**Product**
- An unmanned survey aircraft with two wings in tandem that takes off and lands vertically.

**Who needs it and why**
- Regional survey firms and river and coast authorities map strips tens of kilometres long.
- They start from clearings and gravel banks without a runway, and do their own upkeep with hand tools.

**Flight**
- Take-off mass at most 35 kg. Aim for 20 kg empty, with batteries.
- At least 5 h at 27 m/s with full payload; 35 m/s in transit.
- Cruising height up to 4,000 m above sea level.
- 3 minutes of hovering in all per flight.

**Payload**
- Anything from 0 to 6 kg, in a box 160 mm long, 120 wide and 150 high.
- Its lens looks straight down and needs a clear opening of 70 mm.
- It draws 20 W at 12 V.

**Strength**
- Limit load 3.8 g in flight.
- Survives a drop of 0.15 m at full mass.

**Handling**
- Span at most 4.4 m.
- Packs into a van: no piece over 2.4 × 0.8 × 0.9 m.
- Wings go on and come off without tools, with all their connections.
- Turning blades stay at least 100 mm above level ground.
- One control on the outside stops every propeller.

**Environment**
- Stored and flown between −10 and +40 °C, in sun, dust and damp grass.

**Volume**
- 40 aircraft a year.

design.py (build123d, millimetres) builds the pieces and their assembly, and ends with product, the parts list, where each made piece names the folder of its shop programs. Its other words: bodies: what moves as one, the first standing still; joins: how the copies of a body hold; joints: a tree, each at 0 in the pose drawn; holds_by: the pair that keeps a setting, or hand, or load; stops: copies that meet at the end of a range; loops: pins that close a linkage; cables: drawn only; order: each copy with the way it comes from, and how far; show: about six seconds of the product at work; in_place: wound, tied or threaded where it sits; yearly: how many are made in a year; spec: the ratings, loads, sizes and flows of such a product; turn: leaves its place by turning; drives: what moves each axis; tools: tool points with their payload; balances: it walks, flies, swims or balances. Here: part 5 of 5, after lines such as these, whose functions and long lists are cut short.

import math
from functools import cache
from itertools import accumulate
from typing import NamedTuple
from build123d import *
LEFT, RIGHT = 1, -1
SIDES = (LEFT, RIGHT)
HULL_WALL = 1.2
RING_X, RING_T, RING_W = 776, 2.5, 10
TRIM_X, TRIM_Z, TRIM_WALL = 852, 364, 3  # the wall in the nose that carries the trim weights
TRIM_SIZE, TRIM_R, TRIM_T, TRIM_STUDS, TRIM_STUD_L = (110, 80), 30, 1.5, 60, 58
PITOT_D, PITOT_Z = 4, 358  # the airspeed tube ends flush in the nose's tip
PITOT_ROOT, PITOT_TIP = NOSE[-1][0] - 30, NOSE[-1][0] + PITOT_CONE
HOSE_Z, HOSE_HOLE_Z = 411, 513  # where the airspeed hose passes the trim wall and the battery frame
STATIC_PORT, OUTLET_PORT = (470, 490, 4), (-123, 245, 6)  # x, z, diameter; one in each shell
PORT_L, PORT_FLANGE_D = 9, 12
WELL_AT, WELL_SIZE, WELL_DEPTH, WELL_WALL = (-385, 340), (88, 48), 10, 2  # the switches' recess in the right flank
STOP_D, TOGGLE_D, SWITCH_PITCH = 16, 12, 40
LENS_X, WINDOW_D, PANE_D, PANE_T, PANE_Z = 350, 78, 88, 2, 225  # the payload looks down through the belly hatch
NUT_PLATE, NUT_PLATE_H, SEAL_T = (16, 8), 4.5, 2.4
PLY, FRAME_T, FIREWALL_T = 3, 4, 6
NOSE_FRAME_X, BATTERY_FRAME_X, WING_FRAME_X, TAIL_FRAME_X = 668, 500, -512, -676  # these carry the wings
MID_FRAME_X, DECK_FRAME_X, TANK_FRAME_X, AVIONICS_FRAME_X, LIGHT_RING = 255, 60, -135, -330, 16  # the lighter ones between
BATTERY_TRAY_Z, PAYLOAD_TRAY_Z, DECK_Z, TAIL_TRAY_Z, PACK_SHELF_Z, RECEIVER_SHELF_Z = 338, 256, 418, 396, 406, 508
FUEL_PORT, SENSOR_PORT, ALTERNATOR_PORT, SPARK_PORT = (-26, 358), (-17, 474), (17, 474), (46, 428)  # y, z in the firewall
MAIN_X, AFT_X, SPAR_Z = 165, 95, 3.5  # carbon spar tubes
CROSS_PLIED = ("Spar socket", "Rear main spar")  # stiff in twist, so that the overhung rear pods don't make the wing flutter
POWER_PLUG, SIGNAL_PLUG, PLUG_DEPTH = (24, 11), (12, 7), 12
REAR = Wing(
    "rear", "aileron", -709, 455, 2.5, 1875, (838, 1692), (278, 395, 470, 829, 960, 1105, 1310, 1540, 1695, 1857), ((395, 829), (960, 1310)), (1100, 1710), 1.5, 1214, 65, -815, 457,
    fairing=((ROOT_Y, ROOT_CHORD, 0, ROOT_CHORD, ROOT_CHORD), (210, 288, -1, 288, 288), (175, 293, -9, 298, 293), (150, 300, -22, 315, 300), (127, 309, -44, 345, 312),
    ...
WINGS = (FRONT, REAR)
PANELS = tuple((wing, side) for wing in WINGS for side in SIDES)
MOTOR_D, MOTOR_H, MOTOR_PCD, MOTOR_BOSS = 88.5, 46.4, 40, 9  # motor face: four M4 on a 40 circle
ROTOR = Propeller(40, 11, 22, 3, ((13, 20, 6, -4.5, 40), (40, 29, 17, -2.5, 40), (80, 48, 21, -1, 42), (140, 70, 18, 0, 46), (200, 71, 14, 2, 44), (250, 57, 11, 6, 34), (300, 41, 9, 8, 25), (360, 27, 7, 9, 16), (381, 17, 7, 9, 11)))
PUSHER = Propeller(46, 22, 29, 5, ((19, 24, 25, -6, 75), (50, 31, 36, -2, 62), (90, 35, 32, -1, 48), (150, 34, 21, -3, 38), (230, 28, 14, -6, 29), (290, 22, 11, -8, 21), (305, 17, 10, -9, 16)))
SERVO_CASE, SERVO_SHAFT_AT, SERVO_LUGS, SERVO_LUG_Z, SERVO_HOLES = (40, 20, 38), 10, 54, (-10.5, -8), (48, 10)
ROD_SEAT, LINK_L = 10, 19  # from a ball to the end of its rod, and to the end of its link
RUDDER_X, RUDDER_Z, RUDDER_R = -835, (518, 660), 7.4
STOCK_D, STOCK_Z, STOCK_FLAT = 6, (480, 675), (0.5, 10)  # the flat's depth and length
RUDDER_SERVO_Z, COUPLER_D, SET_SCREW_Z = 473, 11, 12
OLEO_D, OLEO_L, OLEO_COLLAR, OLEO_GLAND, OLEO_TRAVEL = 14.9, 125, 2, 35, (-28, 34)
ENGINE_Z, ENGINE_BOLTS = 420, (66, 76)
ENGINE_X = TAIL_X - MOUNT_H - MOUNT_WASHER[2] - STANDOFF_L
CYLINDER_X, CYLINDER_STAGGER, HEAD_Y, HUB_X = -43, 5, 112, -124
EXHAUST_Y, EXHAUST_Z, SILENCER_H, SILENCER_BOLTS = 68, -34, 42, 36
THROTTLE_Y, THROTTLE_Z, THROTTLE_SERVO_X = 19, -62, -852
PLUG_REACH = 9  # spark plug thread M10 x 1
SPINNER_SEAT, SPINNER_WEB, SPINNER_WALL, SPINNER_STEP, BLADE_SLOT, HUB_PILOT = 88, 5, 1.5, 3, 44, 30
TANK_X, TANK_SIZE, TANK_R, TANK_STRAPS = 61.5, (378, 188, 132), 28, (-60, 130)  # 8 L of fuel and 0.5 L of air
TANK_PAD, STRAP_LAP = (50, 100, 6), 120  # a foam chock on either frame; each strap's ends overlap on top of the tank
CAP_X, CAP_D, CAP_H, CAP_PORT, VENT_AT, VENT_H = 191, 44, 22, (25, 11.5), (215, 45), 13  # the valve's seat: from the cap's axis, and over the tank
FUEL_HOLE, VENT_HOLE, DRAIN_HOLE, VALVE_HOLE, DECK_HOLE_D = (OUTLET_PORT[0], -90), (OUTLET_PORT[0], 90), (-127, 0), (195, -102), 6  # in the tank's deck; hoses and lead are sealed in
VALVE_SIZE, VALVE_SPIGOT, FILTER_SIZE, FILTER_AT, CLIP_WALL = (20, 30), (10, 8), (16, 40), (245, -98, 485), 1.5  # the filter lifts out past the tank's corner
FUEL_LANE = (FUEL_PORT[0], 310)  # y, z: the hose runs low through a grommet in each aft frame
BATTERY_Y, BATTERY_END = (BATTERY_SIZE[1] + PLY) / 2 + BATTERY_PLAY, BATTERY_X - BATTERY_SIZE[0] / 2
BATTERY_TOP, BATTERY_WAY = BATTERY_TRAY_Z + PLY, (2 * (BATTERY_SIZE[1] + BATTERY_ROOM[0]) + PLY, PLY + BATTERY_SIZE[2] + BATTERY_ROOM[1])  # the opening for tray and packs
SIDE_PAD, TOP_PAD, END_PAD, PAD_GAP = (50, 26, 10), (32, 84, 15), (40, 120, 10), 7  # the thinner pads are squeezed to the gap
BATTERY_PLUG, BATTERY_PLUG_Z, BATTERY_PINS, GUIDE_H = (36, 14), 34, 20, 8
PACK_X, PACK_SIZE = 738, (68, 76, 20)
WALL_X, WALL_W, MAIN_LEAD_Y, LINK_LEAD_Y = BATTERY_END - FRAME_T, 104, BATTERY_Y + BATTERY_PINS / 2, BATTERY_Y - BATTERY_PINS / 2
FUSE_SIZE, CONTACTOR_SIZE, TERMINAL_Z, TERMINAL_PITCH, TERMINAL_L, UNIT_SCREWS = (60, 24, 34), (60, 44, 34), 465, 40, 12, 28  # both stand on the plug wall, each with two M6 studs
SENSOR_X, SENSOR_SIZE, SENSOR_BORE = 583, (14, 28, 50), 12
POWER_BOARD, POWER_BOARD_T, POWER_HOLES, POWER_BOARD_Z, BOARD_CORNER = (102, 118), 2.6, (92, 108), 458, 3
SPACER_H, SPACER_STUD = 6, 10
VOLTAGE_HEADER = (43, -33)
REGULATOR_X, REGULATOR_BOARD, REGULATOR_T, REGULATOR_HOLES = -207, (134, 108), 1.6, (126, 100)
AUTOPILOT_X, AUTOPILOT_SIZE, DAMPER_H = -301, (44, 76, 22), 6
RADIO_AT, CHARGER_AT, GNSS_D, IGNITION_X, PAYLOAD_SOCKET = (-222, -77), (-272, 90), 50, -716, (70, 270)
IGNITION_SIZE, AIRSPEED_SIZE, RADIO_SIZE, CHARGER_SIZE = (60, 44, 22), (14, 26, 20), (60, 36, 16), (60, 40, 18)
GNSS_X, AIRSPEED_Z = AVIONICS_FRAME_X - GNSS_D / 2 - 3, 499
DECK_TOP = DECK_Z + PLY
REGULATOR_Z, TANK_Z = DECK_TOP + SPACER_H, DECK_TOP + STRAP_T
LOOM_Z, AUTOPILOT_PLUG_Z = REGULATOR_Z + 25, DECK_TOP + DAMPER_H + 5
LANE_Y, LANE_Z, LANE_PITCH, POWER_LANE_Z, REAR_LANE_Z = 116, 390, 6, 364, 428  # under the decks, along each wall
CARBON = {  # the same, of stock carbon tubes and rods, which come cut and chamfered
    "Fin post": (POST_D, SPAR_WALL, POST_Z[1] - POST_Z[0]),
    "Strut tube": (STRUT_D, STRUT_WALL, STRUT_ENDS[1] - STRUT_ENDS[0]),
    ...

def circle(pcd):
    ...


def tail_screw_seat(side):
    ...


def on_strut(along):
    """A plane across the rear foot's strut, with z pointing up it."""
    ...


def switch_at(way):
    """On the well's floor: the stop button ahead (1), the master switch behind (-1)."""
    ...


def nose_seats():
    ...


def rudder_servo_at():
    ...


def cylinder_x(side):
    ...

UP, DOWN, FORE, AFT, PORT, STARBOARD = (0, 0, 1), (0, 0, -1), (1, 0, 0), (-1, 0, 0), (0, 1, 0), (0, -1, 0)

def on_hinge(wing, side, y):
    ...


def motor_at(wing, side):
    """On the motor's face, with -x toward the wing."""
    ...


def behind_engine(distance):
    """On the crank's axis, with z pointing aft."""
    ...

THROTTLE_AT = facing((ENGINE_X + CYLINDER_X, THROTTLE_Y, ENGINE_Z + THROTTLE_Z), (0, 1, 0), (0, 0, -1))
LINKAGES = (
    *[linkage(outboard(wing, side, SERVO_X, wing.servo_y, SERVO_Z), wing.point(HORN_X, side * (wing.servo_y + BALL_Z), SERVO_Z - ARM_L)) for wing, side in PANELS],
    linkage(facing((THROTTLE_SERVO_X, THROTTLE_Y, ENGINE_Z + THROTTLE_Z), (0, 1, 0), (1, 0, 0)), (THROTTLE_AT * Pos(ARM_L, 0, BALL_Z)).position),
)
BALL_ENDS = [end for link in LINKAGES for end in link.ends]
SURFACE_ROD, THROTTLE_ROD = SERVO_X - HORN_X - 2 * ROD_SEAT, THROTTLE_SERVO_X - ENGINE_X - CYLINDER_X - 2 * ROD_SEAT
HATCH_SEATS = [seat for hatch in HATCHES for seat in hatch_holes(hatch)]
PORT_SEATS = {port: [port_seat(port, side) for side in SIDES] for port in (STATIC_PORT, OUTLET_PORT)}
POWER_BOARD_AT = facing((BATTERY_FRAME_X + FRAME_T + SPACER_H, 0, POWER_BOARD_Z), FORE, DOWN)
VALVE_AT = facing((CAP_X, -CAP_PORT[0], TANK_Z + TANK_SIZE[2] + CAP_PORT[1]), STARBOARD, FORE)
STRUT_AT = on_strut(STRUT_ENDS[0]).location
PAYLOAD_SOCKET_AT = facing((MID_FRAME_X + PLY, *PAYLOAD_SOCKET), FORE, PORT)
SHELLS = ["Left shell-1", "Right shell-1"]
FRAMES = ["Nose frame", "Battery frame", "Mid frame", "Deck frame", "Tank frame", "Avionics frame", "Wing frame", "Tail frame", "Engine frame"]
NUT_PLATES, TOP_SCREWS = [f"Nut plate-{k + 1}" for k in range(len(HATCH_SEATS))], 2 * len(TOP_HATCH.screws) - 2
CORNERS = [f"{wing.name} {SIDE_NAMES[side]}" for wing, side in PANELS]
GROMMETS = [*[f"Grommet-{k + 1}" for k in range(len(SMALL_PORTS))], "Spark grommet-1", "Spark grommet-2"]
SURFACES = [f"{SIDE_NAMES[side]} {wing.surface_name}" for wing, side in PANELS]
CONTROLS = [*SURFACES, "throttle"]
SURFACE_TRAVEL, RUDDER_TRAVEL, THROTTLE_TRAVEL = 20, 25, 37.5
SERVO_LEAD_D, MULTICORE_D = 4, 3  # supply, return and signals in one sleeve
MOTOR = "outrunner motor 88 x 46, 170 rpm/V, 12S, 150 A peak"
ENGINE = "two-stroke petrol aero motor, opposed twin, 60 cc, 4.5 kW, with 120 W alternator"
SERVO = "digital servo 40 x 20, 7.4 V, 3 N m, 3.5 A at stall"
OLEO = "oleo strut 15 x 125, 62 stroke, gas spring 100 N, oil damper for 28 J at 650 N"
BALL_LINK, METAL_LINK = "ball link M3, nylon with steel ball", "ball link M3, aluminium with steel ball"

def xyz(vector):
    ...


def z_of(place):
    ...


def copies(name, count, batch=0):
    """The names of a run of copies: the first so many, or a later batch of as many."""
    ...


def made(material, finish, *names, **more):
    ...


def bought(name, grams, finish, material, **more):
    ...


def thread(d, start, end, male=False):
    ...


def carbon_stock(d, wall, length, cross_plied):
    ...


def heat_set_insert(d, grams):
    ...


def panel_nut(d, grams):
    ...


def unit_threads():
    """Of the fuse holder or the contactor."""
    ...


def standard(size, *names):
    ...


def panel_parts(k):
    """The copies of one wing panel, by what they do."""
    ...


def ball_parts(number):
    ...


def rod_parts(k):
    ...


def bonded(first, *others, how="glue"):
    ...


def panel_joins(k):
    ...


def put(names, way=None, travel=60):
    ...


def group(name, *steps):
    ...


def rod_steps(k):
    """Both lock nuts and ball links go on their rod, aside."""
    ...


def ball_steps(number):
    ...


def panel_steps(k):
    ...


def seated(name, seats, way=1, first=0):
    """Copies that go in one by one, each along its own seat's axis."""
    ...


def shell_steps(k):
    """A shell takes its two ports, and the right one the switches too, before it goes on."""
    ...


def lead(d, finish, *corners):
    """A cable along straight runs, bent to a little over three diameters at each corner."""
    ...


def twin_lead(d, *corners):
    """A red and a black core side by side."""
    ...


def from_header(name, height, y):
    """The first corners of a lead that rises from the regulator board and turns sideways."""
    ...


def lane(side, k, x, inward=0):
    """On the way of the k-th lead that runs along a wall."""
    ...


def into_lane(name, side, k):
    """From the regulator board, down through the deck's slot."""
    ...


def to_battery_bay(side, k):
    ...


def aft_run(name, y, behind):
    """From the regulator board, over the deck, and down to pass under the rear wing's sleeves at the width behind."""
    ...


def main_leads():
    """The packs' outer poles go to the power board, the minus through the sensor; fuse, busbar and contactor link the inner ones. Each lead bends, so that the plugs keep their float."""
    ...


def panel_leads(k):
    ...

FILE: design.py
def avionics_leads():
    def to_switch(name, place, depth, y, way):
        """Down through the deck's slot, and aft to the back of the well."""
        start = from_header(name, LOOM_Z + 2, RIGHT * (LANE_Y - 12))
        run = [*start, (*start[-1][:2], DECK_Z - 12), (AVIONICS_FRAME_X + 30, y, LANE_Z - depth), *[(place * Pos(0, 0, -depth - more)).position for more in (20, 0)]]
        return [Vector(corner) + Vector(2, 0, -2 * (k > 0)) * way for k, corner in enumerate(run)]

    def from_sensor(side, k):
        """The fourth or fifth lead along a wall: up through the slot, and into the autopilot."""
        x, y, high = (REGULATOR_X - 11, side * 24, LOOM_Z + 20) if k == 3 else (REGULATOR_X - 18, side * 33, LOOM_Z + 15)
        return [lane(side, k, MID_FRAME_X + 50), lane(side, k, x), (*lane(side, k, x)[:2], high), (AUTOPILOT_X - 2, y, high), (AUTOPILOT_X - 2, y, deck)]

    deck, pack_z, socket = DECK_TOP + DAMPER_H + 12, PACK_SHELF_Z + 15, (PAYLOAD_SOCKET_AT * Pos(0, 0, -PLUG_DEPTH)).position
    tail = [(-600, y, REAR_LANE_Z) for y in (-32, -27, -20)]
    charger, divider = (CHARGER_AT[0] + 22, CHARGER_AT[1]), (POWER_BOARD_AT * Pos(*VOLTAGE_HEADER, POWER_BOARD_T)).position
    plug_x, plug_top, coil = BATTERY_END - PLUG_DEPTH + 3, BATTERY_TOP + BATTERY_PLUG_Z + BATTERY_PLUG[1] / 2, (VALVE_AT * Pos(-VALVE_SIZE[0] / 2, 0, VALVE_SIZE[1] / 2)).position
    return [
        lead(5, "red", *into_lane("supply", RIGHT, 0), *to_battery_bay(RIGHT, 0), (545, -108, 415), (635, -102, 422), (660, -70, 430), (685, -25, pack_z), (PACK_X - PACK_SIZE[0] / 2, -25, pack_z)),
        lead(4, "red", *from_header("charger", LOOM_Z + 9, 0)[:2], (*charger, LOOM_Z + 9), (*charger, DECK_TOP + CHARGER_SIZE[2])),
        *[lead(2.5, "red", *to_switch("switch", switch_at(-1), WELL_WALL + 22, -42, way)) for way in (1, -1)],
        *[lead(1.6, "red", *to_switch(name, switch_at(1) * Pos(0, pole * 3), 28, y, way)) for name, pole, y in (("stop", 1, -62), ("lift stop", -1, -52)) for way in (1, -1)],
        *twin_lead(1.6, *into_lane("contactor", LEFT, 2), lane(LEFT, 2, BATTERY_FRAME_X - 20, LANE_PITCH), (515, 60, 360), (525, 12, 360), (SENSOR_X, 12, 360), (SENSOR_X, 12, TERMINAL_Z - CONTACTOR_SIZE[0] / 2)),
        *twin_lead(1.6, *into_lane("valve", RIGHT, 2), lane(RIGHT, 2, VALVE_HOLE[0] - 30), (*VALVE_HOLE, LANE_Z - LANE_PITCH), (*VALVE_HOLE, 500), (coil.X - 12, VALVE_HOLE[1], 540), (coil.X - 12, -78, coil.Z - 6),
                   coil - Vector(12, 0, 0), coil),
        lead(4, "grey", *into_lane("payload", LEFT, 0), lane(LEFT, 0, 170), (205, socket.Y, 380), (205, socket.Y, socket.Z), socket),
        lead(5, "grey", *from_header("autopilot", LOOM_Z + 6, 0)[:2], (AUTOPILOT_X + 12, 30, LOOM_Z + 6), (AUTOPILOT_X + 12, 30, deck)),
        lead(MULTICORE_D, "grey", (SENSOR_X, MAIN_LEAD_Y + SENSOR_SIZE[1] / 2, 360), (SENSOR_X, 75, 360), *to_battery_bay(LEFT, 3)[1:], *from_sensor(LEFT, 3)),
        lead(MULTICORE_D, "grey", (BATTERY_FRAME_X - 7, 6, AIRSPEED_Z), (BATTERY_FRAME_X - 7, 6, 455), (BATTERY_FRAME_X - 7, 90, 440), lane(LEFT, 4, 440), *from_sensor(LEFT, 4)),
        lead(MULTICORE_D, "grey", *[(plug_x, y, plug_top + rise) for y, rise in ((BATTERY_Y, 0), (BATTERY_Y, 20), (4 - BATTERY_Y, 20), (4 - BATTERY_Y, 0))]),
        lead(MULTICORE_D, "grey", (plug_x, -4 - BATTERY_Y, plug_top), (plug_x, -4 - BATTERY_Y, plug_top + 18), (565, -72, 386), lane(RIGHT, 3, 535, 22), lane(RIGHT, 3, BATTERY_FRAME_X + 15, LANE_PITCH + 1), *from_sensor(RIGHT, 3)),
        lead(MULTICORE_D, "grey", divider, divider + Vector(12, 0, 0), (520, -60, 378), lane(RIGHT, 4, BATTERY_FRAME_X + 15, 18), lane(RIGHT, 4, 440), *from_sensor(RIGHT, 4)),
        lead(MULTICORE_D, "grey", (GNSS_X, GNSS_D / 2, 516), (GNSS_X, 42, 516), (GNSS_X, 42, 475), (AUTOPILOT_X - 15, 30, 475), (AUTOPILOT_X - 15, 30, deck)),
        lead(MULTICORE_D, "grey", *[(x, y, AUTOPILOT_PLUG_Z) for x, y in ((RADIO_AT[0] - RADIO_SIZE[0] / 2, -62), (AUTOPILOT_X, -58), (AUTOPILOT_X, -AUTOPILOT_SIZE[1] / 2))]),
        lead(SERVO_LEAD_D, "grey", *aft_run("rudder", -88, -32), tail[0], (-785, -32, REAR_LANE_Z), (-808, 0, 440), (RUDDER_X + SERVO_CASE[0] / 2 - SERVO_SHAFT_AT, 0, 440)),
        lead(SERVO_LEAD_D, "grey", *aft_run("throttle", -81, -27), tail[1], (-800, -22, REAR_LANE_Z), *[(x, -15, ENGINE_Z + THROTTLE_Z) for x in (-800, THROTTLE_SERVO_X + SERVO_SHAFT_AT + SERVO_CASE[0] / 2)]),
        lead(3, "red", *aft_run("ignition", -74, -20), tail[2], *[(x, -16, TAIL_TRAY_Z + 18) for x in (-650, IGNITION_X + IGNITION_SIZE[0] / 2)])]


def to_barb(seat):
    """The last corners of a hose that ends on a port in a shell."""
    return [seat.offset(-HULL_WALL - PORT_L - more).origin for more in (25, 0)]


def air_hoses():
    """The airspeed hose has a quick coupling at the nose's joint. The two static ports cancel sideslip, and serve the barometer too."""
    x, z = BATTERY_FRAME_X - AIRSPEED_SIZE[0] / 2, HOSE_HOLE_Z
    pitot = ((PITOT_ROOT, PITOT_Z), (880, PITOT_Z), (866, HOSE_Z - 2), (TRIM_X - 6, HOSE_Z), (RING_X + 10, 440), (BATTERY_END + 10, 503), (BATTERY_FRAME_X + 40, z), (BATTERY_FRAME_X, z))
    return [
        lead(4, "clear", *[(along, 0, high) for along, high in pitot]),
        *[lead(4, "clear", (x, side * AIRSPEED_SIZE[1] / 2, z), (x, side * 60, z), *to_barb(seat)) for side, seat in zip(SIDES, PORT_SEATS[STATIC_PORT])]]


def fuel_hoses():
    """From the valve to the filter, and on in one length to the carburettor; the vent and the bay's drain end under the belly."""
    (fuel_y, fuel_z), (vent_outlet, drain_outlet) = FUEL_PORT, PORT_SEATS[OUTLET_PORT]
    valve, vent_z, (x, y, z), half = (VALVE_AT * Pos(0, 0, VALVE_SIZE[1])).position, TANK_Z + TANK_SIZE[2] + VENT_H / 2, FILTER_AT, FILTER_SIZE[1] / 2
    runs = (
        [valve, valve - Vector(0, 14, 0), (x - 4, y + 6, 552), (x, y, 526), (x, y, z + half)],
        [(x, y, z - half), (x, y, 446), (x - 25, -109, 446), (-95, -106, 446), (*FUEL_HOLE, 440), (*FUEL_HOLE, 345), (AVIONICS_FRAME_X + 40, *FUEL_LANE), (TAIL_FRAME_X - 30, *FUEL_LANE), (-850, fuel_y, fuel_z), (-912, fuel_y, fuel_z),
         (-936, -10, fuel_z), (ENGINE_X + CYLINDER_X + 16, -10, fuel_z)],
        [(VENT_AT[0], VENT_AT[1] + 7, vent_z), (VENT_AT[0], 82, vent_z - 2), (VENT_AT[0], 104, 530), (180, 104, 505), (-100, 104, 505), (*VENT_HOLE, 470), (*VENT_HOLE, 330), *to_barb(vent_outlet)],
        [(*DRAIN_HOLE, DECK_TOP), (*DRAIN_HOLE, 340), *to_barb(drain_outlet)])
    return [lead(5.5, "yellow", *run) for run in runs]

def engine_leads():
    (spark_y, spark_z), base = SPARK_PORT, ENGINE_X + 2.5
    unit_end, unit_z, hall_x, charger_z = IGNITION_X - IGNITION_SIZE[0] / 2, TAIL_TRAY_Z + 16, ENGINE_X - 97, DECK_TOP + 11
    return [
        *[lead(5, "black", (unit_end, side * 14, unit_z), (-775, side * 14, unit_z), (-830, side * spark_y, spark_z), (ENGINE_X + 6, side * spark_y, spark_z), (ENGINE_X + 6, side * (HEAD_Y + 29.5), ENGINE_Z),
               (ENGINE_X + cylinder_x(side) + 2, side * (HEAD_Y + 29.5), ENGINE_Z)) for side in SIDES],
        lead(2.5, "grey", (hall_x, 0, ENGINE_Z + 27), (hall_x, 0, 460), (-945, -10, 460), (-915, *SENSOR_PORT), (-800, *SENSOR_PORT), (-730, -12, 450), (-730, -12, TAIL_TRAY_Z + PLY + IGNITION_SIZE[2])),
        lead(4, "black", (base, 8, ENGINE_Z + 20.5), (base, *ALTERNATOR_PORT), (-800, *ALTERNATOR_PORT), *[(x, 30, REAR_LANE_Z) for x in (-720, WING_FRAME_X + 32)],
             *[(x, CHARGER_AT[1], charger_z) for x in (AVIONICS_FRAME_X - 20, CHARGER_AT[0] - CHARGER_SIZE[0] / 2)])]


def hinge_joint(name, place, travel=None):
    joint = {"name": name, "type": "hinge", "on": "airframe", "moves": name, "at": xyz(place.position), "axis": z_of(place)}
    return {**joint, "range": [-travel, travel]} if travel else joint


def spin(turns, pusher):
    """Diagonal rotors turn alike, as steering in hover needs; the pusher turns anticlockwise seen from behind."""
    return {**{f"{corner} rotor": 360 * turns * hand for corner, hand in zip(CORNERS, (-1, 1, 1, -1))}, "pusher": 360 * pusher}


def steer(share):
    return {**{name: share * SURFACE_TRAVEL * way for name, way in zip(SURFACES, (1, -1, 1, 1))}, "rudder": share * RUDDER_TRAVEL}


product = {
    "name": "Tandem-wing VTOL UAV, 35 kg",
    "yearly": 40,
    "balances": True,
    "pieces": {
        **made("ASA", "white paint", "Left shell", "Right shell", "Top hatch", "Belly hatch", *[f"{corner.capitalize()} {face} skin" for corner in CORNERS for face in ("upper", "lower")]),
        **made("ASA", "white plastic", "Top hatch rim", "Belly hatch rim", "Front hinge spar", "Rear hinge spar"),
        **made("foam", "white foam", *[f"{corner.capitalize()} {face} core" for corner in CORNERS for face in ("upper", "lower")]),  # rigid PVC foam, 150 kg/m3
        **made("rubber NBR", "black rubber", "Power gasket", "Signal gasket", "Battery gasket"),
        **made("PA12", "white paint", "Nose cone", "Switch well", "Dorsal fin", "Ventral fin", "Rudder", "Left wing tip", "Right wing tip",
               *[f"{corner.capitalize()} {part}" for corner in CORNERS for part in ("fairing", "pod", "pod cover")],
               *[f"{hand} {half} {wing.surface_name}" for hand in ("Left", "Right") for half in ("inner", "outer") for wing in WINGS]),
        **made("PA12", "white plastic", "Nose ring", "Window bezel", "Tail skid", "Gear saddle", "Gear bearer", "Rudder bridge", "Throttle web", "Hinge lug", "Servo frame", "Servo cover", "Strut bracket"),
        **made("plywood", "white paint", "Firewall", "Tank deck", "Deck rail", "Mid frame", "Tank frame"),
        **made("plywood", "plywood", "Nose frame", "Battery frame", "Deck frame", "Avionics frame", "Wing frame", "Tail frame", "Engine frame", "Payload rail", "Front cheek", "Rear cheek",
               "Battery tray", "Plug wall", "Battery guide", "Pack shelf", "Payload tray", "Avionics deck", "Receiver shelf", "Tail tray", "Root rib", "Battery cheek", "Pack stop",
               *[f"{wing.name.capitalize()} {place} rib" for wing in WINGS for place in ("pod", "spar")]),
        **made("aluminium 7075-T6", "aluminium", "Front pod beam", "Rear pod beam", "Spar bush", "Latch stud", "Motor plate", "Rudder stock"),
        **made("aluminium 7075-T6", "black paint", "Rotor clamp", "Pusher clamp"),
        **made("aluminium 7075-T6", "white paint", "Landing gear"),
        **made("aluminium 6061-T6", "aluminium", "Pitot mount", "Pitot tube", "Engine standoff"),
        **made("stainless steel 304", "stainless steel", "Trim weight"),
        **made("copper", "copper", "Busbar"),
        **made("FR4", "green plastic", "Power board", "Regulator board"),
        **{name: carbon_stock(*size, name in CROSS_PLIED) for name, size in CARBON.items()},
        "Motor stator": bought(MOTOR, 350, "black paint", "aluminium", threads=[thread(4, (x, y, 0), (x, y, -8)) for x, y in circle(MOTOR_PCD)]),
        "Motor bearing": bought(MOTOR, 10, "steel", "bearing steel"),
        "Motor bell": bought(MOTOR, 280, "black paint", "aluminium", threads=[thread(ROTOR.bolt, (x, y, -MOTOR_H - MOTOR_BOSS), (x, y, -MOTOR_H)) for x, y in circle(ROTOR.pcd)]),
        "Speed controller": bought("brushless speed controller 12S, 120 A, limits at 150 A, stops on a stall", 105, "black paint", "aluminium"),
        "Phase plug": bought("keyed plug, 3 poles, 150 A", 14, "yellow plastic", "PA6"),
        "Clockwise rotor": bought("carbon propeller 30 x 10 in, clockwise", 95, "black plastic", "carbon fibre"),
        "Anticlockwise rotor": bought("carbon propeller 30 x 10 in, anticlockwise", 95, "black plastic", "carbon fibre"),
        "Engine": bought(ENGINE, 1080, "aluminium", "aluminium", threads=[
            *[thread(5, (cylinder_x(side) + x, side * EXHAUST_Y, EXHAUST_Z), (cylinder_x(side) + x, side * EXHAUST_Y, EXHAUST_Z + 11)) for side in SIDES for x in (-SILENCER_BOLTS / 2, SILENCER_BOLTS / 2)],
            *[thread(10, (cylinder_x(side), side * HEAD_Y, 0), (cylinder_x(side), side * (HEAD_Y - PLUG_REACH - 3), 0)) for side in SIDES]]),
        "Crankshaft": bought(ENGINE, 270, "steel", "steel", threads=[
            thread(5, (0, 0, HUB_PILOT - HUB_X), (0, 0, 16 - HUB_X)), *[thread(PUSHER.bolt, (x, y, -HUB_X), (x, y, -HUB_X - 15)) for x, y in circle(PUSHER.pcd)]]),
        "Throttle lever": bought(ENGINE, 8, "steel", "steel"),
        "Alternator stator": bought(ENGINE, 95, "copper", "steel"),
        "Alternator rotor": bought(ENGINE, 70, "steel", "steel"),
        "Spark plug": bought("spark plug CM-6, M10 x 1", 15, "steel", "steel", threads=[thread(10, (0, 0, 0), (0, 0, -PLUG_REACH), True)]),
        "Silencer": bought("silencer for a 30 cc cylinder", 80, "aluminium", "aluminium"),
        "Pusher": bought("carbon pusher propeller 24 x 14 in", 130, "black plastic", "carbon fibre"),
        "Spinner": bought("carbon spinner cone 114 mm", 60, "black plastic", "carbon fibre"),
        "Spinner backplate": bought("stepped backplate for a 114 mm spinner cone", 45, "black paint", "aluminium"),
        "Rubber mount": bought("half of a two-piece vibration mount 22 x 8 for a 14 hole, silicone 55 Shore", 3, "black rubber", "silicone"),
        "Mount sleeve": bought("spacer sleeve 8 x 5.2 x 22", 5, "zinc steel", "steel"),
        "Mount washer": bought("snubbing washer 22 x 5.3 x 1.5", 4.2, "zinc steel", "steel"),
        "Strut cylinder": bought(OLEO, 35, "aluminium", "aluminium"),
        "Strut piston": bought(OLEO, 37, "steel", "steel"),
        **{name: bought("push-in grommet 12 x 6, silicone", 1, "black rubber", "silicone") for name in ("Grommet", "Hose grommet")},
        "Spark grommet": bought("split grommet 24 x 6, silicone", 3, "black rubber", "silicone"),
        "Ignition unit": bought("twin spark ignition unit 7.4 V 1 A", 150, "aluminium", "aluminium"),
        "Fuel tank": bought("fuel tank 8 L with expansion room, dry-break filler, weighted pickup and float vent", 370, "white plastic", "HDPE", threads=[
            thread(VALVE_SPIGOT[0], *[(CAP_X - TANK_X, depth - CAP_PORT[0], TANK_SIZE[2] + CAP_PORT[1]) for depth in (0, VALVE_SPIGOT[1] + 2)])]),
        "Fuel valve": bought("solenoid fuel valve 12 to 17 V 2 W, shut without current, coil and lead potted for use in fuel vapour", 35, "black plastic", "PA6", threads=[
            thread(VALVE_SPIGOT[0], (0, 0, 0), (0, 0, -VALVE_SPIGOT[1]), True)]),
        "Fuel filter": bought("fuel filter for 3 mm line", 12, "clear", "PA6"),
        "Filter clip": bought("snap clip 16 with a base for bonding", 2, "black plastic", "PA6"),
        "Servo": bought(SERVO, 62, "black plastic", "aluminium"),
        "Servo arm": bought(SERVO, 6, "aluminium", "aluminium"),
        "Rudder servo": bought(SERVO, 62, "black plastic", "aluminium"),
        "Rudder servo output": bought(SERVO, 3, "steel", "steel"),
        "Rudder coupler": bought("servo shaft coupler, 25 teeth to 6 mm, for a set screw", 4, "aluminium", "aluminium", threads=[thread(3, (-COUPLER_D / 2, 0, SET_SCREW_Z), (-STOCK_D / 2, 0, SET_SCREW_Z))]),
        "Ball": bought(BALL_LINK, 0.8, "steel", "steel"),
        "Ball link": bought(BALL_LINK, 0.6, "black plastic", "PA6", threads=[thread(3, (LINK_L, 0, 0), (ROD_SEAT - 0.5, 0, 0))]),
        "Throttle ball": bought(METAL_LINK, 0.8, "steel", "steel"),
        "Throttle ball link": bought(METAL_LINK, 1.2, "aluminium", "aluminium", threads=[thread(3, (LINK_L, 0, 0), (ROD_SEAT - 0.5, 0, 0))]),
        "Power plug": bought("anti-spark plug, 2 poles, 150 A", 10, "yellow plastic", "PA6"),
        "Power socket": bought("anti-spark socket, 2 poles, 150 A", 10, "yellow plastic", "PA6"),
        "Signal plug": bought("keyed plug, 6 poles, 5 A", 2, "black plastic", "PA6"),
        **{name: bought("keyed socket, 6 poles, 5 A", 2, "black plastic", "PA6") for name in ("Signal socket", "Payload socket")},
        "Latch pin": bought("index plunger M6, 3 mm pin", 8, "steel", "stainless steel", threads=[thread(6, (0, 0, 0), (0, 0, 9), True)]),
        "Tee nut": bought("pronged tee nut M4", 1.4, "zinc steel", "steel", threads=[thread(4, (0, 0, 0.2 - FRAME_T), (0, 0, 1))]),
        **{f"{name} washer": bought("wedge-locking washer pair M5", 0.5, "steel", "stainless steel") for name in ("Engine", "Silencer", "Pusher")},
        "Terminal washer": bought("wedge-locking washer pair M6", 0.7, "steel", "stainless steel"),
        "Cable lug": bought("crimp lug 16 mm2 for M6", 6, "copper", "copper"),
        "Nut plate": bought("bonded nut plate M4, self-locking", 0.9, "steel", "stainless steel", threads=[thread(4, (0, 0, 0), (0, 0, -NUT_PLATE_H))]),
        **{name: heat_set_insert(4, 0.8) for name in ("Nose insert", "Stop insert")},
        "Trim insert": heat_set_insert(5, 0.9),
        "Latch insert": heat_set_insert(6, 1.5),
        "Gear pad": bought("rubber washer 15 x 5.3 x 3, NBR", 0.6, "black rubber", "rubber NBR"),
        "Gear washer": bought("large washer M5, 15 x 1.2", 1.5, "zinc steel", "steel"),
        "Window pane": bought("coated optical window 88 x 2", 30, "clear", "glass"),
        "Static port": bought("flush static port with 4 mm barb", 0.5, "white paint", "aluminium"),
        "Outlet port": bought("flush fuel vent with 6 mm barb", 0.8, "white paint", "aluminium"),
        **{f"{name} frame seal": bought("nitrile foam tape 3 x 2.4, self-adhesive", 0.3, "black foam", "foam", flexible=True) for name in ("Mid", "Tank")},
        **{name: bought(f"self-adhesive foam pad {' x '.join(map(str, size))}", grams, "black foam", "foam") for name, size, grams in (("Side pad", SIDE_PAD, 0.6), ("Top pad", TOP_PAD, 2), ("End pad", END_PAD, 2.4))},
        "Tank pad": bought(f"self-adhesive nitrile foam pad {' x '.join(map(str, TANK_PAD))}", 4, "black foam", "foam"),
        "Lift battery": bought("lithium polymer pack 6S 22.2 V 9 Ah 60 C with charge protection, thermistor and cell monitor on isolated CAN", 1300, "blue plastic", "PVC"),
        "Avionics battery": bought("lithium-ion pack 4S 14.4 V 3 Ah 30 A with protection, balancer and thermistor", 210, "blue plastic", "PVC"),
        "Charger": bought("alternator rectifier and 4S charger, 16.4 V 120 W, with output fuse", 70, "aluminium", "aluminium"),
        "Tank strap": bought("hook and loop strap 20 x 750, double-sided", 12, "black fabric", "fabric", flexible=True),
        "Pack strap": bought("hook and loop strap 20 x 250", 4, "black fabric", "fabric", flexible=True),
        "Battery plug": bought("anti-spark plug, 2 poles 180 A, 350 A peak, and 4 signal pins", 18, "red plastic", "PA6"),
        "Main fuse": bought("bolt-down fuse 58 V 350 A in its holder", 45, "black plastic", "PA6", threads=unit_threads()),
        "Contactor": bought("solid-state contactor 60 V 200 A, 400 A peak, with precharge, open without its 12 to 17 V input", 150, "aluminium", "aluminium", threads=unit_threads()),
        "Current sensor": bought("split-core Hall current sensor 60 V 400 A", 25, "black plastic", "PA6"),
        "Autopilot": bought("VTOL autopilot 5 V 3 W, three inertial units and barometer", 75, "dark grey plastic", "ABS"),
        "Damper": bought("gel damper 10 x 6, self-adhesive", 0.5, "blue rubber", "rubber"),
        "Satellite receiver": bought("satellite receiver with compass 5 V 0.5 W", 35, "black plastic", "ABS"),
        "Airspeed sensor": bought("airspeed and static pressure sensor 5 V 0.1 W", 8, "black plastic", "ABS"),
        "Data radio": bought("data radio 5 V 4 W with aerial", 45, "black plastic", "ABS"),
        "Board spacer": bought(f"hexagon spacer M3 x {SPACER_H}", 0.5, "aluminium", "aluminium", threads=[thread(3, (0, 0, 0), (0, 0, -SPACER_STUD), True), thread(3, (0, 0, SPACER_H), (0, 0, 0.8))]),
        "Master switch": bought("locking toggle switch 28 V 20 A, sealed", 22, "steel", "steel", threads=[thread(TOGGLE_D, (0, 0, 0), (0, 0, 9), True)]),
        "Stop button": bought("latching stop button 16 mm, opens two poles of 28 V 5 A, sealed", 18, "red plastic", "PA6", threads=[thread(STOP_D, (0, 0, 0), (0, 0, -11), True)]),
        "Switch nut": panel_nut(TOGGLE_D, 1.2),
        "Stop button nut": panel_nut(STOP_D, 2.8),
        # A screw in a metal thread that has no lock nut or wedge washer is set with medium thread locker
        "Hatch screw": {"bought": "ISO7380 M4x8", "finish": "white paint"},
        "Nose screw": {"bought": "ISO7380 M4x10", "finish": "white paint"},
        **standard("FOOT 30x5", "Foot"),
        **standard("ISO4026 M3x3", "Coupler screw"),
        **standard(f"ROD M5x{TRIM_STUD_L}", "Trim stud"),
        **standard(f"ROD M3x{SURFACE_ROD}", "Push rod"),
        **standard(f"ROD M3x{THROTTLE_ROD}", "Throttle rod"),
        **standard("ISO4762 M3x16", "Ball screw"),
        **standard("ISO4762 M3x20", "Rotor screw"),
        **standard("ISO4762 M5x55", "Engine screw"),
        **standard("ISO4762 M5x40", "Pusher screw"),
        **standard("ISO4762 M5x50", "Silencer screw"),
        **standard("ISO4762 M5x70", "Spinner screw"),
        **standard("ISO7380 M3x6", "Controller screw", "Board screw"),
        **standard("ISO7380 M4x10", "Motor screw", "Stop screw"),
        **standard("ISO7380 M4x12", "Firewall screw", "Wall screw"),
        **standard("ISO7380 M5x50", "Gear bolt"),
        **standard("ISO10642 M4x12", "Plate screw"),
        **standard("TAPPING 2.9x9.5", "Rudder servo screw", "Throttle servo screw", "Wing servo screw", "Servo cover screw", "Pod screw"),
        **standard("TAPPING 3.5x13", "Bridge screw"),
        **standard("ISO10511 M3", "Ball nut", "Spacer nut"),
        **standard("ISO10511 M5", "Mount nut", "Gear nut", "Trim nut"),
        **standard("ISO10511 M6", "Stud nut"),
        **standard("ISO4032 M3", "Rod nut"),
        **standard("ISO4032 M6", "Terminal nut"),
        **standard("ISO7089 M4", "Firewall washer"),
        **standard("ISO7089 M6", "Stud washer"),
    },
    "bodies": {
        "airframe": SHELLS,
        **{f"{corner} rotor": [f"Motor bell-{k + 1}", panel_parts(k)["rotor"], f"Rotor clamp-{k + 1}", *copies("Rotor screw", 4, k)] for k, corner in enumerate(CORNERS)},
        "pusher": ["Crankshaft-1", "Alternator rotor-1", "Spinner backplate-1", "Pusher-1", "Pusher clamp-1", *copies("Pusher washer", 4), *copies("Pusher screw", 4), "Spinner-1", "Spinner screw-1"],
        "rudder": ["Rudder-1", "Rudder stock-1", "Rudder coupler-1", "Coupler screw-1", "Rudder servo output-1"],
        "skid": ["Strut piston-1", "Tail skid-1"],
        **{name: [*panel_parts(k)["halves"], panel_parts(k)["hinge rod"], *ball_parts(2 * k + 2)] for k, name in enumerate(SURFACES)},
        "throttle": ["Throttle lever-1", *ball_parts(len(BALL_ENDS))],
        **{f"{name} servo": [f"Servo arm-{k + 1}", *ball_parts(2 * k + 1)] for k, name in enumerate(CONTROLS)},
        **{f"{name} rod": rod_parts(k) for k, name in enumerate(CONTROLS)},
    },
    "joins": [
        *[join for shell in SHELLS for join in bonded(
            shell, *[f"{frame}-1" for frame in FRAMES], "Tank deck-1", "Avionics deck-1", "Tail tray-1", "Top hatch rim-1", "Belly hatch rim-1", "Nose ring-1", "Gear bearer-1", "Gear saddle-1",
            "Strut bracket-1", "Dorsal fin-1", "Ventral fin-1")],
        *bonded(*SHELLS),
        *[[shell, f"{port} port-{k + 1}", "glue"] for k, shell in enumerate(SHELLS) for port in ("Static", "Outlet")],
        *bonded("Right shell-1", "Switch well-1"),
        *bonded("Top hatch rim-1", "Mid frame-1", "Tank frame-1", *NUT_PLATES[:TOP_SCREWS]),
        *bonded("Belly hatch rim-1", *NUT_PLATES[TOP_SCREWS:]),
        *[[f"{name} frame-1", f"{name} frame seal-1", "glue"] for name in ("Mid", "Tank")],
        *bonded("Window bezel-1", "Belly hatch-1", "Window pane-1"),
        *bonded("Nose ring-1", *copies("Nose insert", 4), how="press"),  # knurled and set hot
        *bonded("Nose cone-1", *copies("Trim insert", 2), *copies("Stop insert", 2), how="press"),  # likewise
        *bonded("Pitot mount-1", "Nose cone-1", "Pitot tube-1"),
        *[join for cheek in copies("Front cheek", 2) for join in bonded(cheek, "Battery frame-1", "Nose frame-1", "Battery tray-1", "Gear bearer-1", "Main sleeve-1", "Aft sleeve-1")],
        *[join for cheek in copies("Rear cheek", 2) for join in bonded(cheek, "Wing frame-1", "Tail frame-1", "Main sleeve-2", "Aft sleeve-2")],
        *bonded("Battery tray-1", "Battery frame-1", "Nose frame-1", "Nose ring-1", "Plug wall-1", "Battery guide-1"),
        *bonded("Plug wall-1", "Battery guide-1", *copies("Battery gasket", 2)),
        *[[gasket, plug, "glue"] for gasket, plug in zip(copies("Battery gasket", 2), copies("Battery plug", 2))],
        *bonded("Pack shelf-1", "Nose frame-1", "Nose ring-1"),
        *[join for k in (1, 2) for join in bonded(f"Battery cheek-{k}", "Battery tray-1", "Plug wall-1", "Nose frame-1", f"Side pad-{k}")],
        *[[wall, pad, "glue"] for wall, pad in (("Pack shelf-1", "Top pad-1"), ("Pack stop-1", "End pad-1"), ("Mid frame-1", "Tank pad-1"), ("Tank frame-1", "Tank pad-2"))],
        *bonded("Gear bearer-1", *copies("Gear nut", 4)),
        *bonded("Payload tray-1", "Battery frame-1", "Mid frame-1", *copies("Payload rail", 2)),
        *bonded("Mid frame-1", "Payload socket-1", "Filter clip-1"),
        *bonded("Filter clip-1", "Fuel filter-1", how="clamp"),
        *[[f"{frame} frame-1", f"Hose grommet-{k + 1}", "press"] for k, frame in enumerate(("Avionics", "Wing", "Tail"))],
        *bonded("Tank deck-1", "Mid frame-1", "Deck frame-1", "Tank frame-1", *copies("Deck rail", 2)),
        *bonded("Avionics deck-1", "Tank frame-1", "Avionics frame-1"),
        *bonded("Receiver shelf-1", "Avionics frame-1"),
        *bonded("Tail tray-1", "Tail frame-1", "Engine frame-1"),
        *bonded("Battery tray-1", "Current sensor-1"),
        *bonded("Battery frame-1", "Airspeed sensor-1"),
        *bonded("Avionics deck-1", "Data radio-1", "Charger-1"),
        *bonded("Receiver shelf-1", "Satellite receiver-1"),
        *bonded("Pack shelf-1", "Avionics battery-1"),
        *bonded("Tail tray-1", "Ignition unit-1"),
        *bonded("Engine frame-1", *copies("Tee nut", 4), how="press"),  # their prongs bite into the plywood
        *[[pack, plug, "press"] for pack, plug in zip(copies("Lift battery", 2), copies("Battery plug", 2))],  # sprung contacts grip, and the packs pull off by hand
        *bonded("Firewall-2", "Firewall-1", "Throttle web-1"),
        *bonded("Firewall-1", *GROMMETS, how="press"),
        *bonded("Landing gear-1", *copies("Foot", 2)),
        *bonded("Fin post-1", "Tail tray-1", "Dorsal fin-1"),
        *bonded("Strut bracket-1", "Tail tray-1", "Tail frame-1"),
        *bonded("Strut tube-1", "Strut bracket-1", "Ventral fin-1", "Strut cylinder-1"),
        *bonded("Strut piston-1", "Tail skid-1"),
        *bonded("Rudder stock-1", "Rudder-1"),
        *bonded("Rudder coupler-1", "Rudder servo output-1", how="press"),
        *[join for damper in copies("Damper", 4) for join in bonded(damper, "Avionics deck-1", "Autopilot-1")],
        *bonded("Fuel tank-1", *copies("Tank strap", 2), how="tie"),
        *bonded("Avionics battery-1", "Pack strap-1", how="tie"),
        *[join for k in range(len(PANELS)) for join in panel_joins(k)],
    ],
    "joints": [
        *[hinge_joint(f"{corner} rotor", motor_at(*panel)) for corner, panel in zip(CORNERS, PANELS)],
        hinge_joint("pusher", behind_engine(-HUB_X)),
        hinge_joint("rudder", rudder_servo_at(), RUDDER_TRAVEL),
        {"name": "skid", "type": "slide", "on": "airframe", "moves": "skid", "at": xyz(STRUT_AT.position), "axis": z_of(STRUT_AT), "range": list(OLEO_TRAVEL), "holds_by": "load"},
        *[hinge_joint(name, on_hinge(wing, side, wing.servo_y), SURFACE_TRAVEL) for name, (wing, side) in zip(SURFACES, PANELS)],
        hinge_joint("throttle", THROTTLE_AT, THROTTLE_TRAVEL),
        *[hinge_joint(f"{name} servo", link.servo) for name, link in zip(CONTROLS, LINKAGES)],
        *[{**hinge_joint(f"{name} rod", link.ends[0]), "type": "ball", "on": f"{name} servo", "range": {"tilt": [-3, 3], "lean": [-3, 3], "turn": [-THROTTLE_TRAVEL, THROTTLE_TRAVEL]}} for name, link in zip(CONTROLS, LINKAGES)],
    ],
    "stops": [{"joint": "skid", "at": end, "between": ["Strut piston-1", "Strut cylinder-1"]} for end in OLEO_TRAVEL],
    "loops": [{"between": [f"{name} rod", name], "type": "ball", "at": xyz(link.ends[1].position), "axis": z_of(link.ends[1])} for name, link in zip(CONTROLS, LINKAGES)],
    "drives": [
        *[{"joint": f"{corner} rotor", "by": [f"Motor stator-{k + 1}", f"Motor bell-{k + 1}"], "rated": 4, "peak": 8.5, "speed": 35000} for k, corner in enumerate(CORNERS)],
        {"joint": "pusher", "by": ["Engine-1", "Crankshaft-1"], "rated": 5.5, "peak": 6, "speed": 48000},
        {"joint": "rudder", "by": ["Rudder servo-1", "Rudder servo output-1"], "rated": 2, "peak": 3, "speed": 400},
        *[{"joint": name, "by": [f"Servo-{k + 1}", f"Servo arm-{k + 1}"], "rated": 2, "peak": 3, "speed": 350} for k, name in enumerate(CONTROLS)],
    ],
    "tools": [{"on": "Payload tray-1", "at": [LENS_X, 0, PAYLOAD_TRAY_Z + PLY], "payload_kg": 6}],
    # Lift rail: two packs in series, 44.4 V, 115 A in hover. The autopilot reads the current sensor and limits the rail to 350 A, for which plugs, contactor, fuse and power board are rated.
    #   Fuse and contactor are the link between the packs, on 6 AWG. From the power board a pair of 8 AWG runs through each root plug to a speed controller, and three 8 AWG to its motor, 150 A at the peak.
    #   Each pack reports its cells, charge and temperature through its plug's signal pins, on one CAN lead to the autopilot; a divider on the power board gives it the rail's voltage as well.
    #   It will not arm on a low, cold or uneven pack, and in flight it warns and lands. A pack's protection stops only its charging; nothing in it opens under load.
    # Avionics rail: 14.4 V, 18 A with all six servos stalled, through the master switch to the regulator board. It has two sources: the engine's alternator by its charger, 120 W, and the 43 Wh pack, 30 A.
    #   Cruise takes 67 W (ignition 7.4, autopilot and sensors 7.6, valve 2, six servos 18, payload 24, losses 8), so the pack stays full. Alone it lasts 35 min, or 60 with the payload off. The autopilot reads its voltage.
    # Every load below has a 5 A converter and a fuse of its own, so that one fault takes nothing else down.
    # 5 V, 2 A: the autopilot by one multicore, which also brings its outputs to the board; from the autopilot the radio, current sensor, the packs' CAN side, satellite receiver and airspeed sensor.
    # 7.4 V, six times 5 A: one servo each, 3.5 A at stall, on 8 A plugs and a lead with its signal; a wing's lead also carries the speed controller's signal.
    # 12 V, 2 A: the payload's socket, with trigger and data lines from the autopilot.
    # The stop button has two poles, each with a fuse, a plug and leads of its own, and so cuts lift rail, ignition and fuel at once.
    #   One feeds the contactor's input alone, behind 0.5 A. The other, behind 5 A, feeds the fuel valve through 0.5 A and the ignition's 7.4 V, 1 A through 1.5 A; so no fault of the engine's stops the rotors.
    #   Contactor and ignition each have an optical switch as well, which the autopilot closes when it is armed; the Hall sensor and both spark plugs hang on the ignition unit.
    # Leads and hoses weigh 1.5 kg, which no piece carries; with them the aircraft is 24 kg empty, and at 35 kg takes 6 kg of payload with 6.4 L, or 4 kg with a full tank
    "cables": [*main_leads(), *[cable for k in range(len(PANELS)) for cable in panel_leads(k)], *avionics_leads(), *engine_leads(), *fuel_hoses(), *air_hoses()],
    "order": [
        put("Battery frame-1"), put(copies("Front cheek", 2), FORE),
        group("gear bearer", put("Gear bearer-1"), put(copies("Gear nut", 2), FORE, 15), put(copies("Gear nut", 2, 1), AFT, 15)), put("@gear bearer", DOWN), put("Battery tray-1", FORE, 200),
        group(
            "plug wall", put("Plug wall-1"), put(copies("Battery gasket", 2), AFT, 20), put(copies("Battery plug", 2), AFT, 30), put(["Main fuse-1", "Contactor-1"], AFT, 20), put(copies("Wall screw", 4), FORE, 20),
            put([*copies("Cable lug", 2), "Busbar-1"], AFT, 20), put(copies("Terminal washer", 4), AFT, 20), put(copies("Terminal nut", 4), AFT, 20)),
        put("@plug wall", UP), put("Battery guide-1", FORE, 200), put(copies("Battery cheek", 2), UP), put(copies("Side pad", 2), UP),
        put("Nose frame-1", FORE, 200), put("Pack shelf-1", FORE, 20), put("Top pad-1", DOWN, 20),
        group("nose ring", put("Nose ring-1"), *seated("Nose insert", nose_seats())), put("@nose ring", FORE, 20),
        *[put(f"{name}-1", AFT) for name in ("Payload tray", "Mid frame", "Tank deck", "Tank frame", "Avionics deck", "Avionics frame", "Receiver shelf")],
        put(["Deck frame-1", *copies("Payload rail", 2)], DOWN), put(copies("Deck rail", 2), UP, 30),
        put(["Payload socket-1", "Airspeed sensor-1", "Filter clip-1", "Tank pad-1", "Hose grommet-1"], AFT, 30), put("Tank pad-2", FORE, 30),
        put("Current sensor-1", PORT), put(["Data radio-1", "Charger-1", "Satellite receiver-1"], UP),
        put(copies("Board spacer", 4), FORE, 20), put(copies("Spacer nut", 4), AFT, 20), put("Power board-1", FORE, 20), put(copies("Board screw", 4), FORE, 20),
        put(copies("Board spacer", 4, 1), UP, 20), put(copies("Spacer nut", 4, 1), DOWN, 20),
        rod_steps(len(PANELS)),
        group(
            "engine", put(["Engine-1", "Crankshaft-1", "Throttle lever-1", "Alternator stator-1", "Alternator rotor-1"]), put(copies("Engine washer", 4), AFT, 10), put(copies("Engine screw", 4), AFT),
            *[put(copies(name, 4), FORE) for name in ("Engine standoff", "Mount washer", "Mount sleeve", "Rubber mount")]),
        group(
            "firewall", put("Firewall-1"), put("Firewall-2", FORE), put(GROMMETS, AFT), put("Throttle web-1", FORE),
            put(["Servo-5", "Servo arm-5"], PORT), put(copies("Throttle servo screw", 4), PORT),
            put("@throttle link", AFT, 150), *ball_steps(len(BALL_ENDS) - 1),
            put("@engine", AFT), put(copies("Rubber mount", 4, 1), FORE, 30), put(copies("Mount washer", 4, 1), FORE, 20), put(copies("Mount nut", 4), FORE, 20), *ball_steps(len(BALL_ENDS))),
        group("top rim", put("Top hatch rim-1"), *seated("Nut plate", HATCH_SEATS[:TOP_SCREWS], -1)),
        group("belly rim", put("Belly hatch rim-1"), *seated("Nut plate", HATCH_SEATS[TOP_SCREWS:], -1, TOP_SCREWS)),
        put("@top rim", UP, 100), put("@belly rim", DOWN), put(["Mid frame seal-1", "Tank frame seal-1"], UP),
        shell_steps(0), shell_steps(1), put("@right shell", STARBOARD, 200),
        group("engine frame", put("Engine frame-1"), put(copies("Tee nut", 4), FORE, 20)),
        group(
            "tail", put("Wing frame-1"), put(copies("Rear cheek", 2), AFT), put("Tail frame-1", AFT), put(["Hose grommet-2", "Hose grommet-3"], AFT, 20), put("Tail tray-1", AFT), put("Strut bracket-1", AFT, 20),
            put("@engine frame", AFT), put("Ignition unit-1", UP)),
        group("rudder drive", put("Rudder bridge-1"), put(["Rudder servo-1", "Rudder servo output-1"], UP), put(copies("Rudder servo screw", 4), UP)),
        *[put(name, PORT, 300) for name in ("@tail", "@rudder drive", "@left shell")],
        *[put(f"Bridge screw-{k + 1}", tail_screw_seat(side).z_dir, 20) for k, side in enumerate(SIDES)],
        put([*copies("Main sleeve", 2), *copies("Aft sleeve", 2)], PORT, 500),
        *[step for k, (wing, side) in enumerate(PANELS) for step in (
            put(panel_parts(k)["fairing"], (0, side, 0), 200), *[put([f"Power {part}-{k + 1}", f"Signal {part}-{k + 1}"], (0, side, 0), 20) for part in ("gasket", "socket")],
            put(f"Latch insert-{k + 1}", -Plane(wing.at).z_dir, 20))],
        put("Fin post-1", UP, 400), put("Ventral fin-1", DOWN, 200),
        *[put(names, -on_strut(0).z_dir, travel) for names, travel in (("Strut tube-1", 400), (["Strut cylinder-1", "Strut piston-1"], 150), ("Tail skid-1", 20))],
        group("dorsal fin", put("Dorsal fin-1"), put("Rudder-1", AFT, 150), put("Rudder stock-1", DOWN, 200), put("Rudder coupler-1", DOWN, 20), put("Coupler screw-1", FORE, 10)), put("@dorsal fin", UP, 160),
        put("Gear saddle-1", DOWN), put(copies("Gear pad", 4), DOWN), put("Landing gear-1", DOWN), put(copies("Gear pad", 4, 1), DOWN), put(copies("Gear washer", 4), DOWN), put(copies("Gear bolt", 4), DOWN), put(copies("Foot", 2), DOWN, 20),
        put("@firewall", AFT, 120), put(copies("Firewall washer", 4), AFT, 20), put(copies("Firewall screw", 4), AFT, 20),
        put("Spark plug-1", PORT, 20), put("Spark plug-2", STARBOARD, 20), put(copies("Silencer", 2), DOWN), put(copies("Silencer washer", 4), DOWN), put(copies("Silencer screw", 4), DOWN),
        put("Regulator board-1", UP, 150), put(copies("Board screw", 4, 1), UP, 20), put(copies("Damper", 4), UP, 150), put("Autopilot-1", UP, 150),
        # The straps are threaded under the rails while the bay is empty, and closed on top of the tank
        {"put": copies("Tank strap", 2), "in_place": "threaded"}, put("Fuel tank-1", UP, 150), put("Fuel valve-1", STARBOARD, 20), put("Fuel filter-1", UP, 150),
        put(copies("Joiner", 2), PORT, 720),
        *[step for k in range(len(PANELS)) for step in panel_steps(k)],
        put("Spinner backplate-1", AFT), put("Pusher-1", AFT), put("Pusher clamp-1", AFT), put(copies("Pusher washer", 4), AFT), put(copies("Pusher screw", 4), AFT), put("Spinner-1", AFT), put("Spinner screw-1", AFT, 80),
        put([*copies("Lift battery", 2), "Avionics battery-1"], FORE, 210), {"put": ["Pack strap-1"], "in_place": "tied"},
        group(
            "nose", put("Nose cone-1"), put("Pitot mount-1", FORE, 20), put("Pitot tube-1", FORE),
            put([*copies("Trim insert", 2), *copies("Stop insert", 2)], AFT, 80), put(copies("Trim stud", 2), AFT, 80), put("Trim weight-1", AFT, 80), put(copies("Trim nut", 2), AFT, 80),
            put("Pack stop-1", AFT, 30), put(copies("Stop screw", 2), AFT, 20), put("End pad-1", AFT, 20)),
        put("@nose", FORE), *seated("Nose screw", nose_seats()),
        group("belly hatch", put("Belly hatch-1"), put("Window bezel-1", UP, 30), put("Window pane-1", UP, 30)),
        put("Top hatch-1", UP), put("@belly hatch", DOWN), *seated("Hatch screw", HATCH_SEATS),
    ],
    "show": [
        {"move": spin(4, 1), "seconds": 1.5, "steady": True},
        {"move": {**spin(8, 4), **steer(1), "throttle": THROTTLE_TRAVEL}, "seconds": 1.5, "steady": True},
        {"move": {**spin(10, 9), **steer(-1)}, "seconds": 1.5, "steady": True},
        {"move": {**spin(10, 14), **steer(0), "throttle": 0}, "seconds": 1.5, "steady": True},
    ],
    "spec": {
        "size": [None, 3920, 800],
        "grams": 20000,
        "volts": 44.4,
        "loads": [  # a motor's and the engine's greatest thrust; payload, full tank, a foot and a rear panel's lift, inboard and outboard of its main spar's end, at the limit load of 3.8 g; the skid at 5.5 g
            *[{"on": f"Motor stator-{k + 1}", "newtons": 206, "way": UP} for k in (0, 2, 3)],
            {"on": "Engine-1", "newtons": 150, "way": FORE},
            {"on": "Payload tray-1", "newtons": 224, "way": DOWN},
            {"on": "Fuel tank-1", "newtons": 233, "way": DOWN},
            {"on": "Foot-1", "newtons": 400, "way": UP},
            {"on": "Rear main spar-1", "newtons": 183, "way": UP, "at": xyz(REAR.point(MAIN_X, 660))},
            {"on": "Rear aft spar-1", "newtons": 130, "way": UP, "at": xyz(REAR.point(AFT_X, 1490))},
            {"on": "Tail skid-1", "newtons": 730, "way": UP},
            {"on": "Tail skid-1", "newtons": 220, "way": PORT},
        ],
    },
}
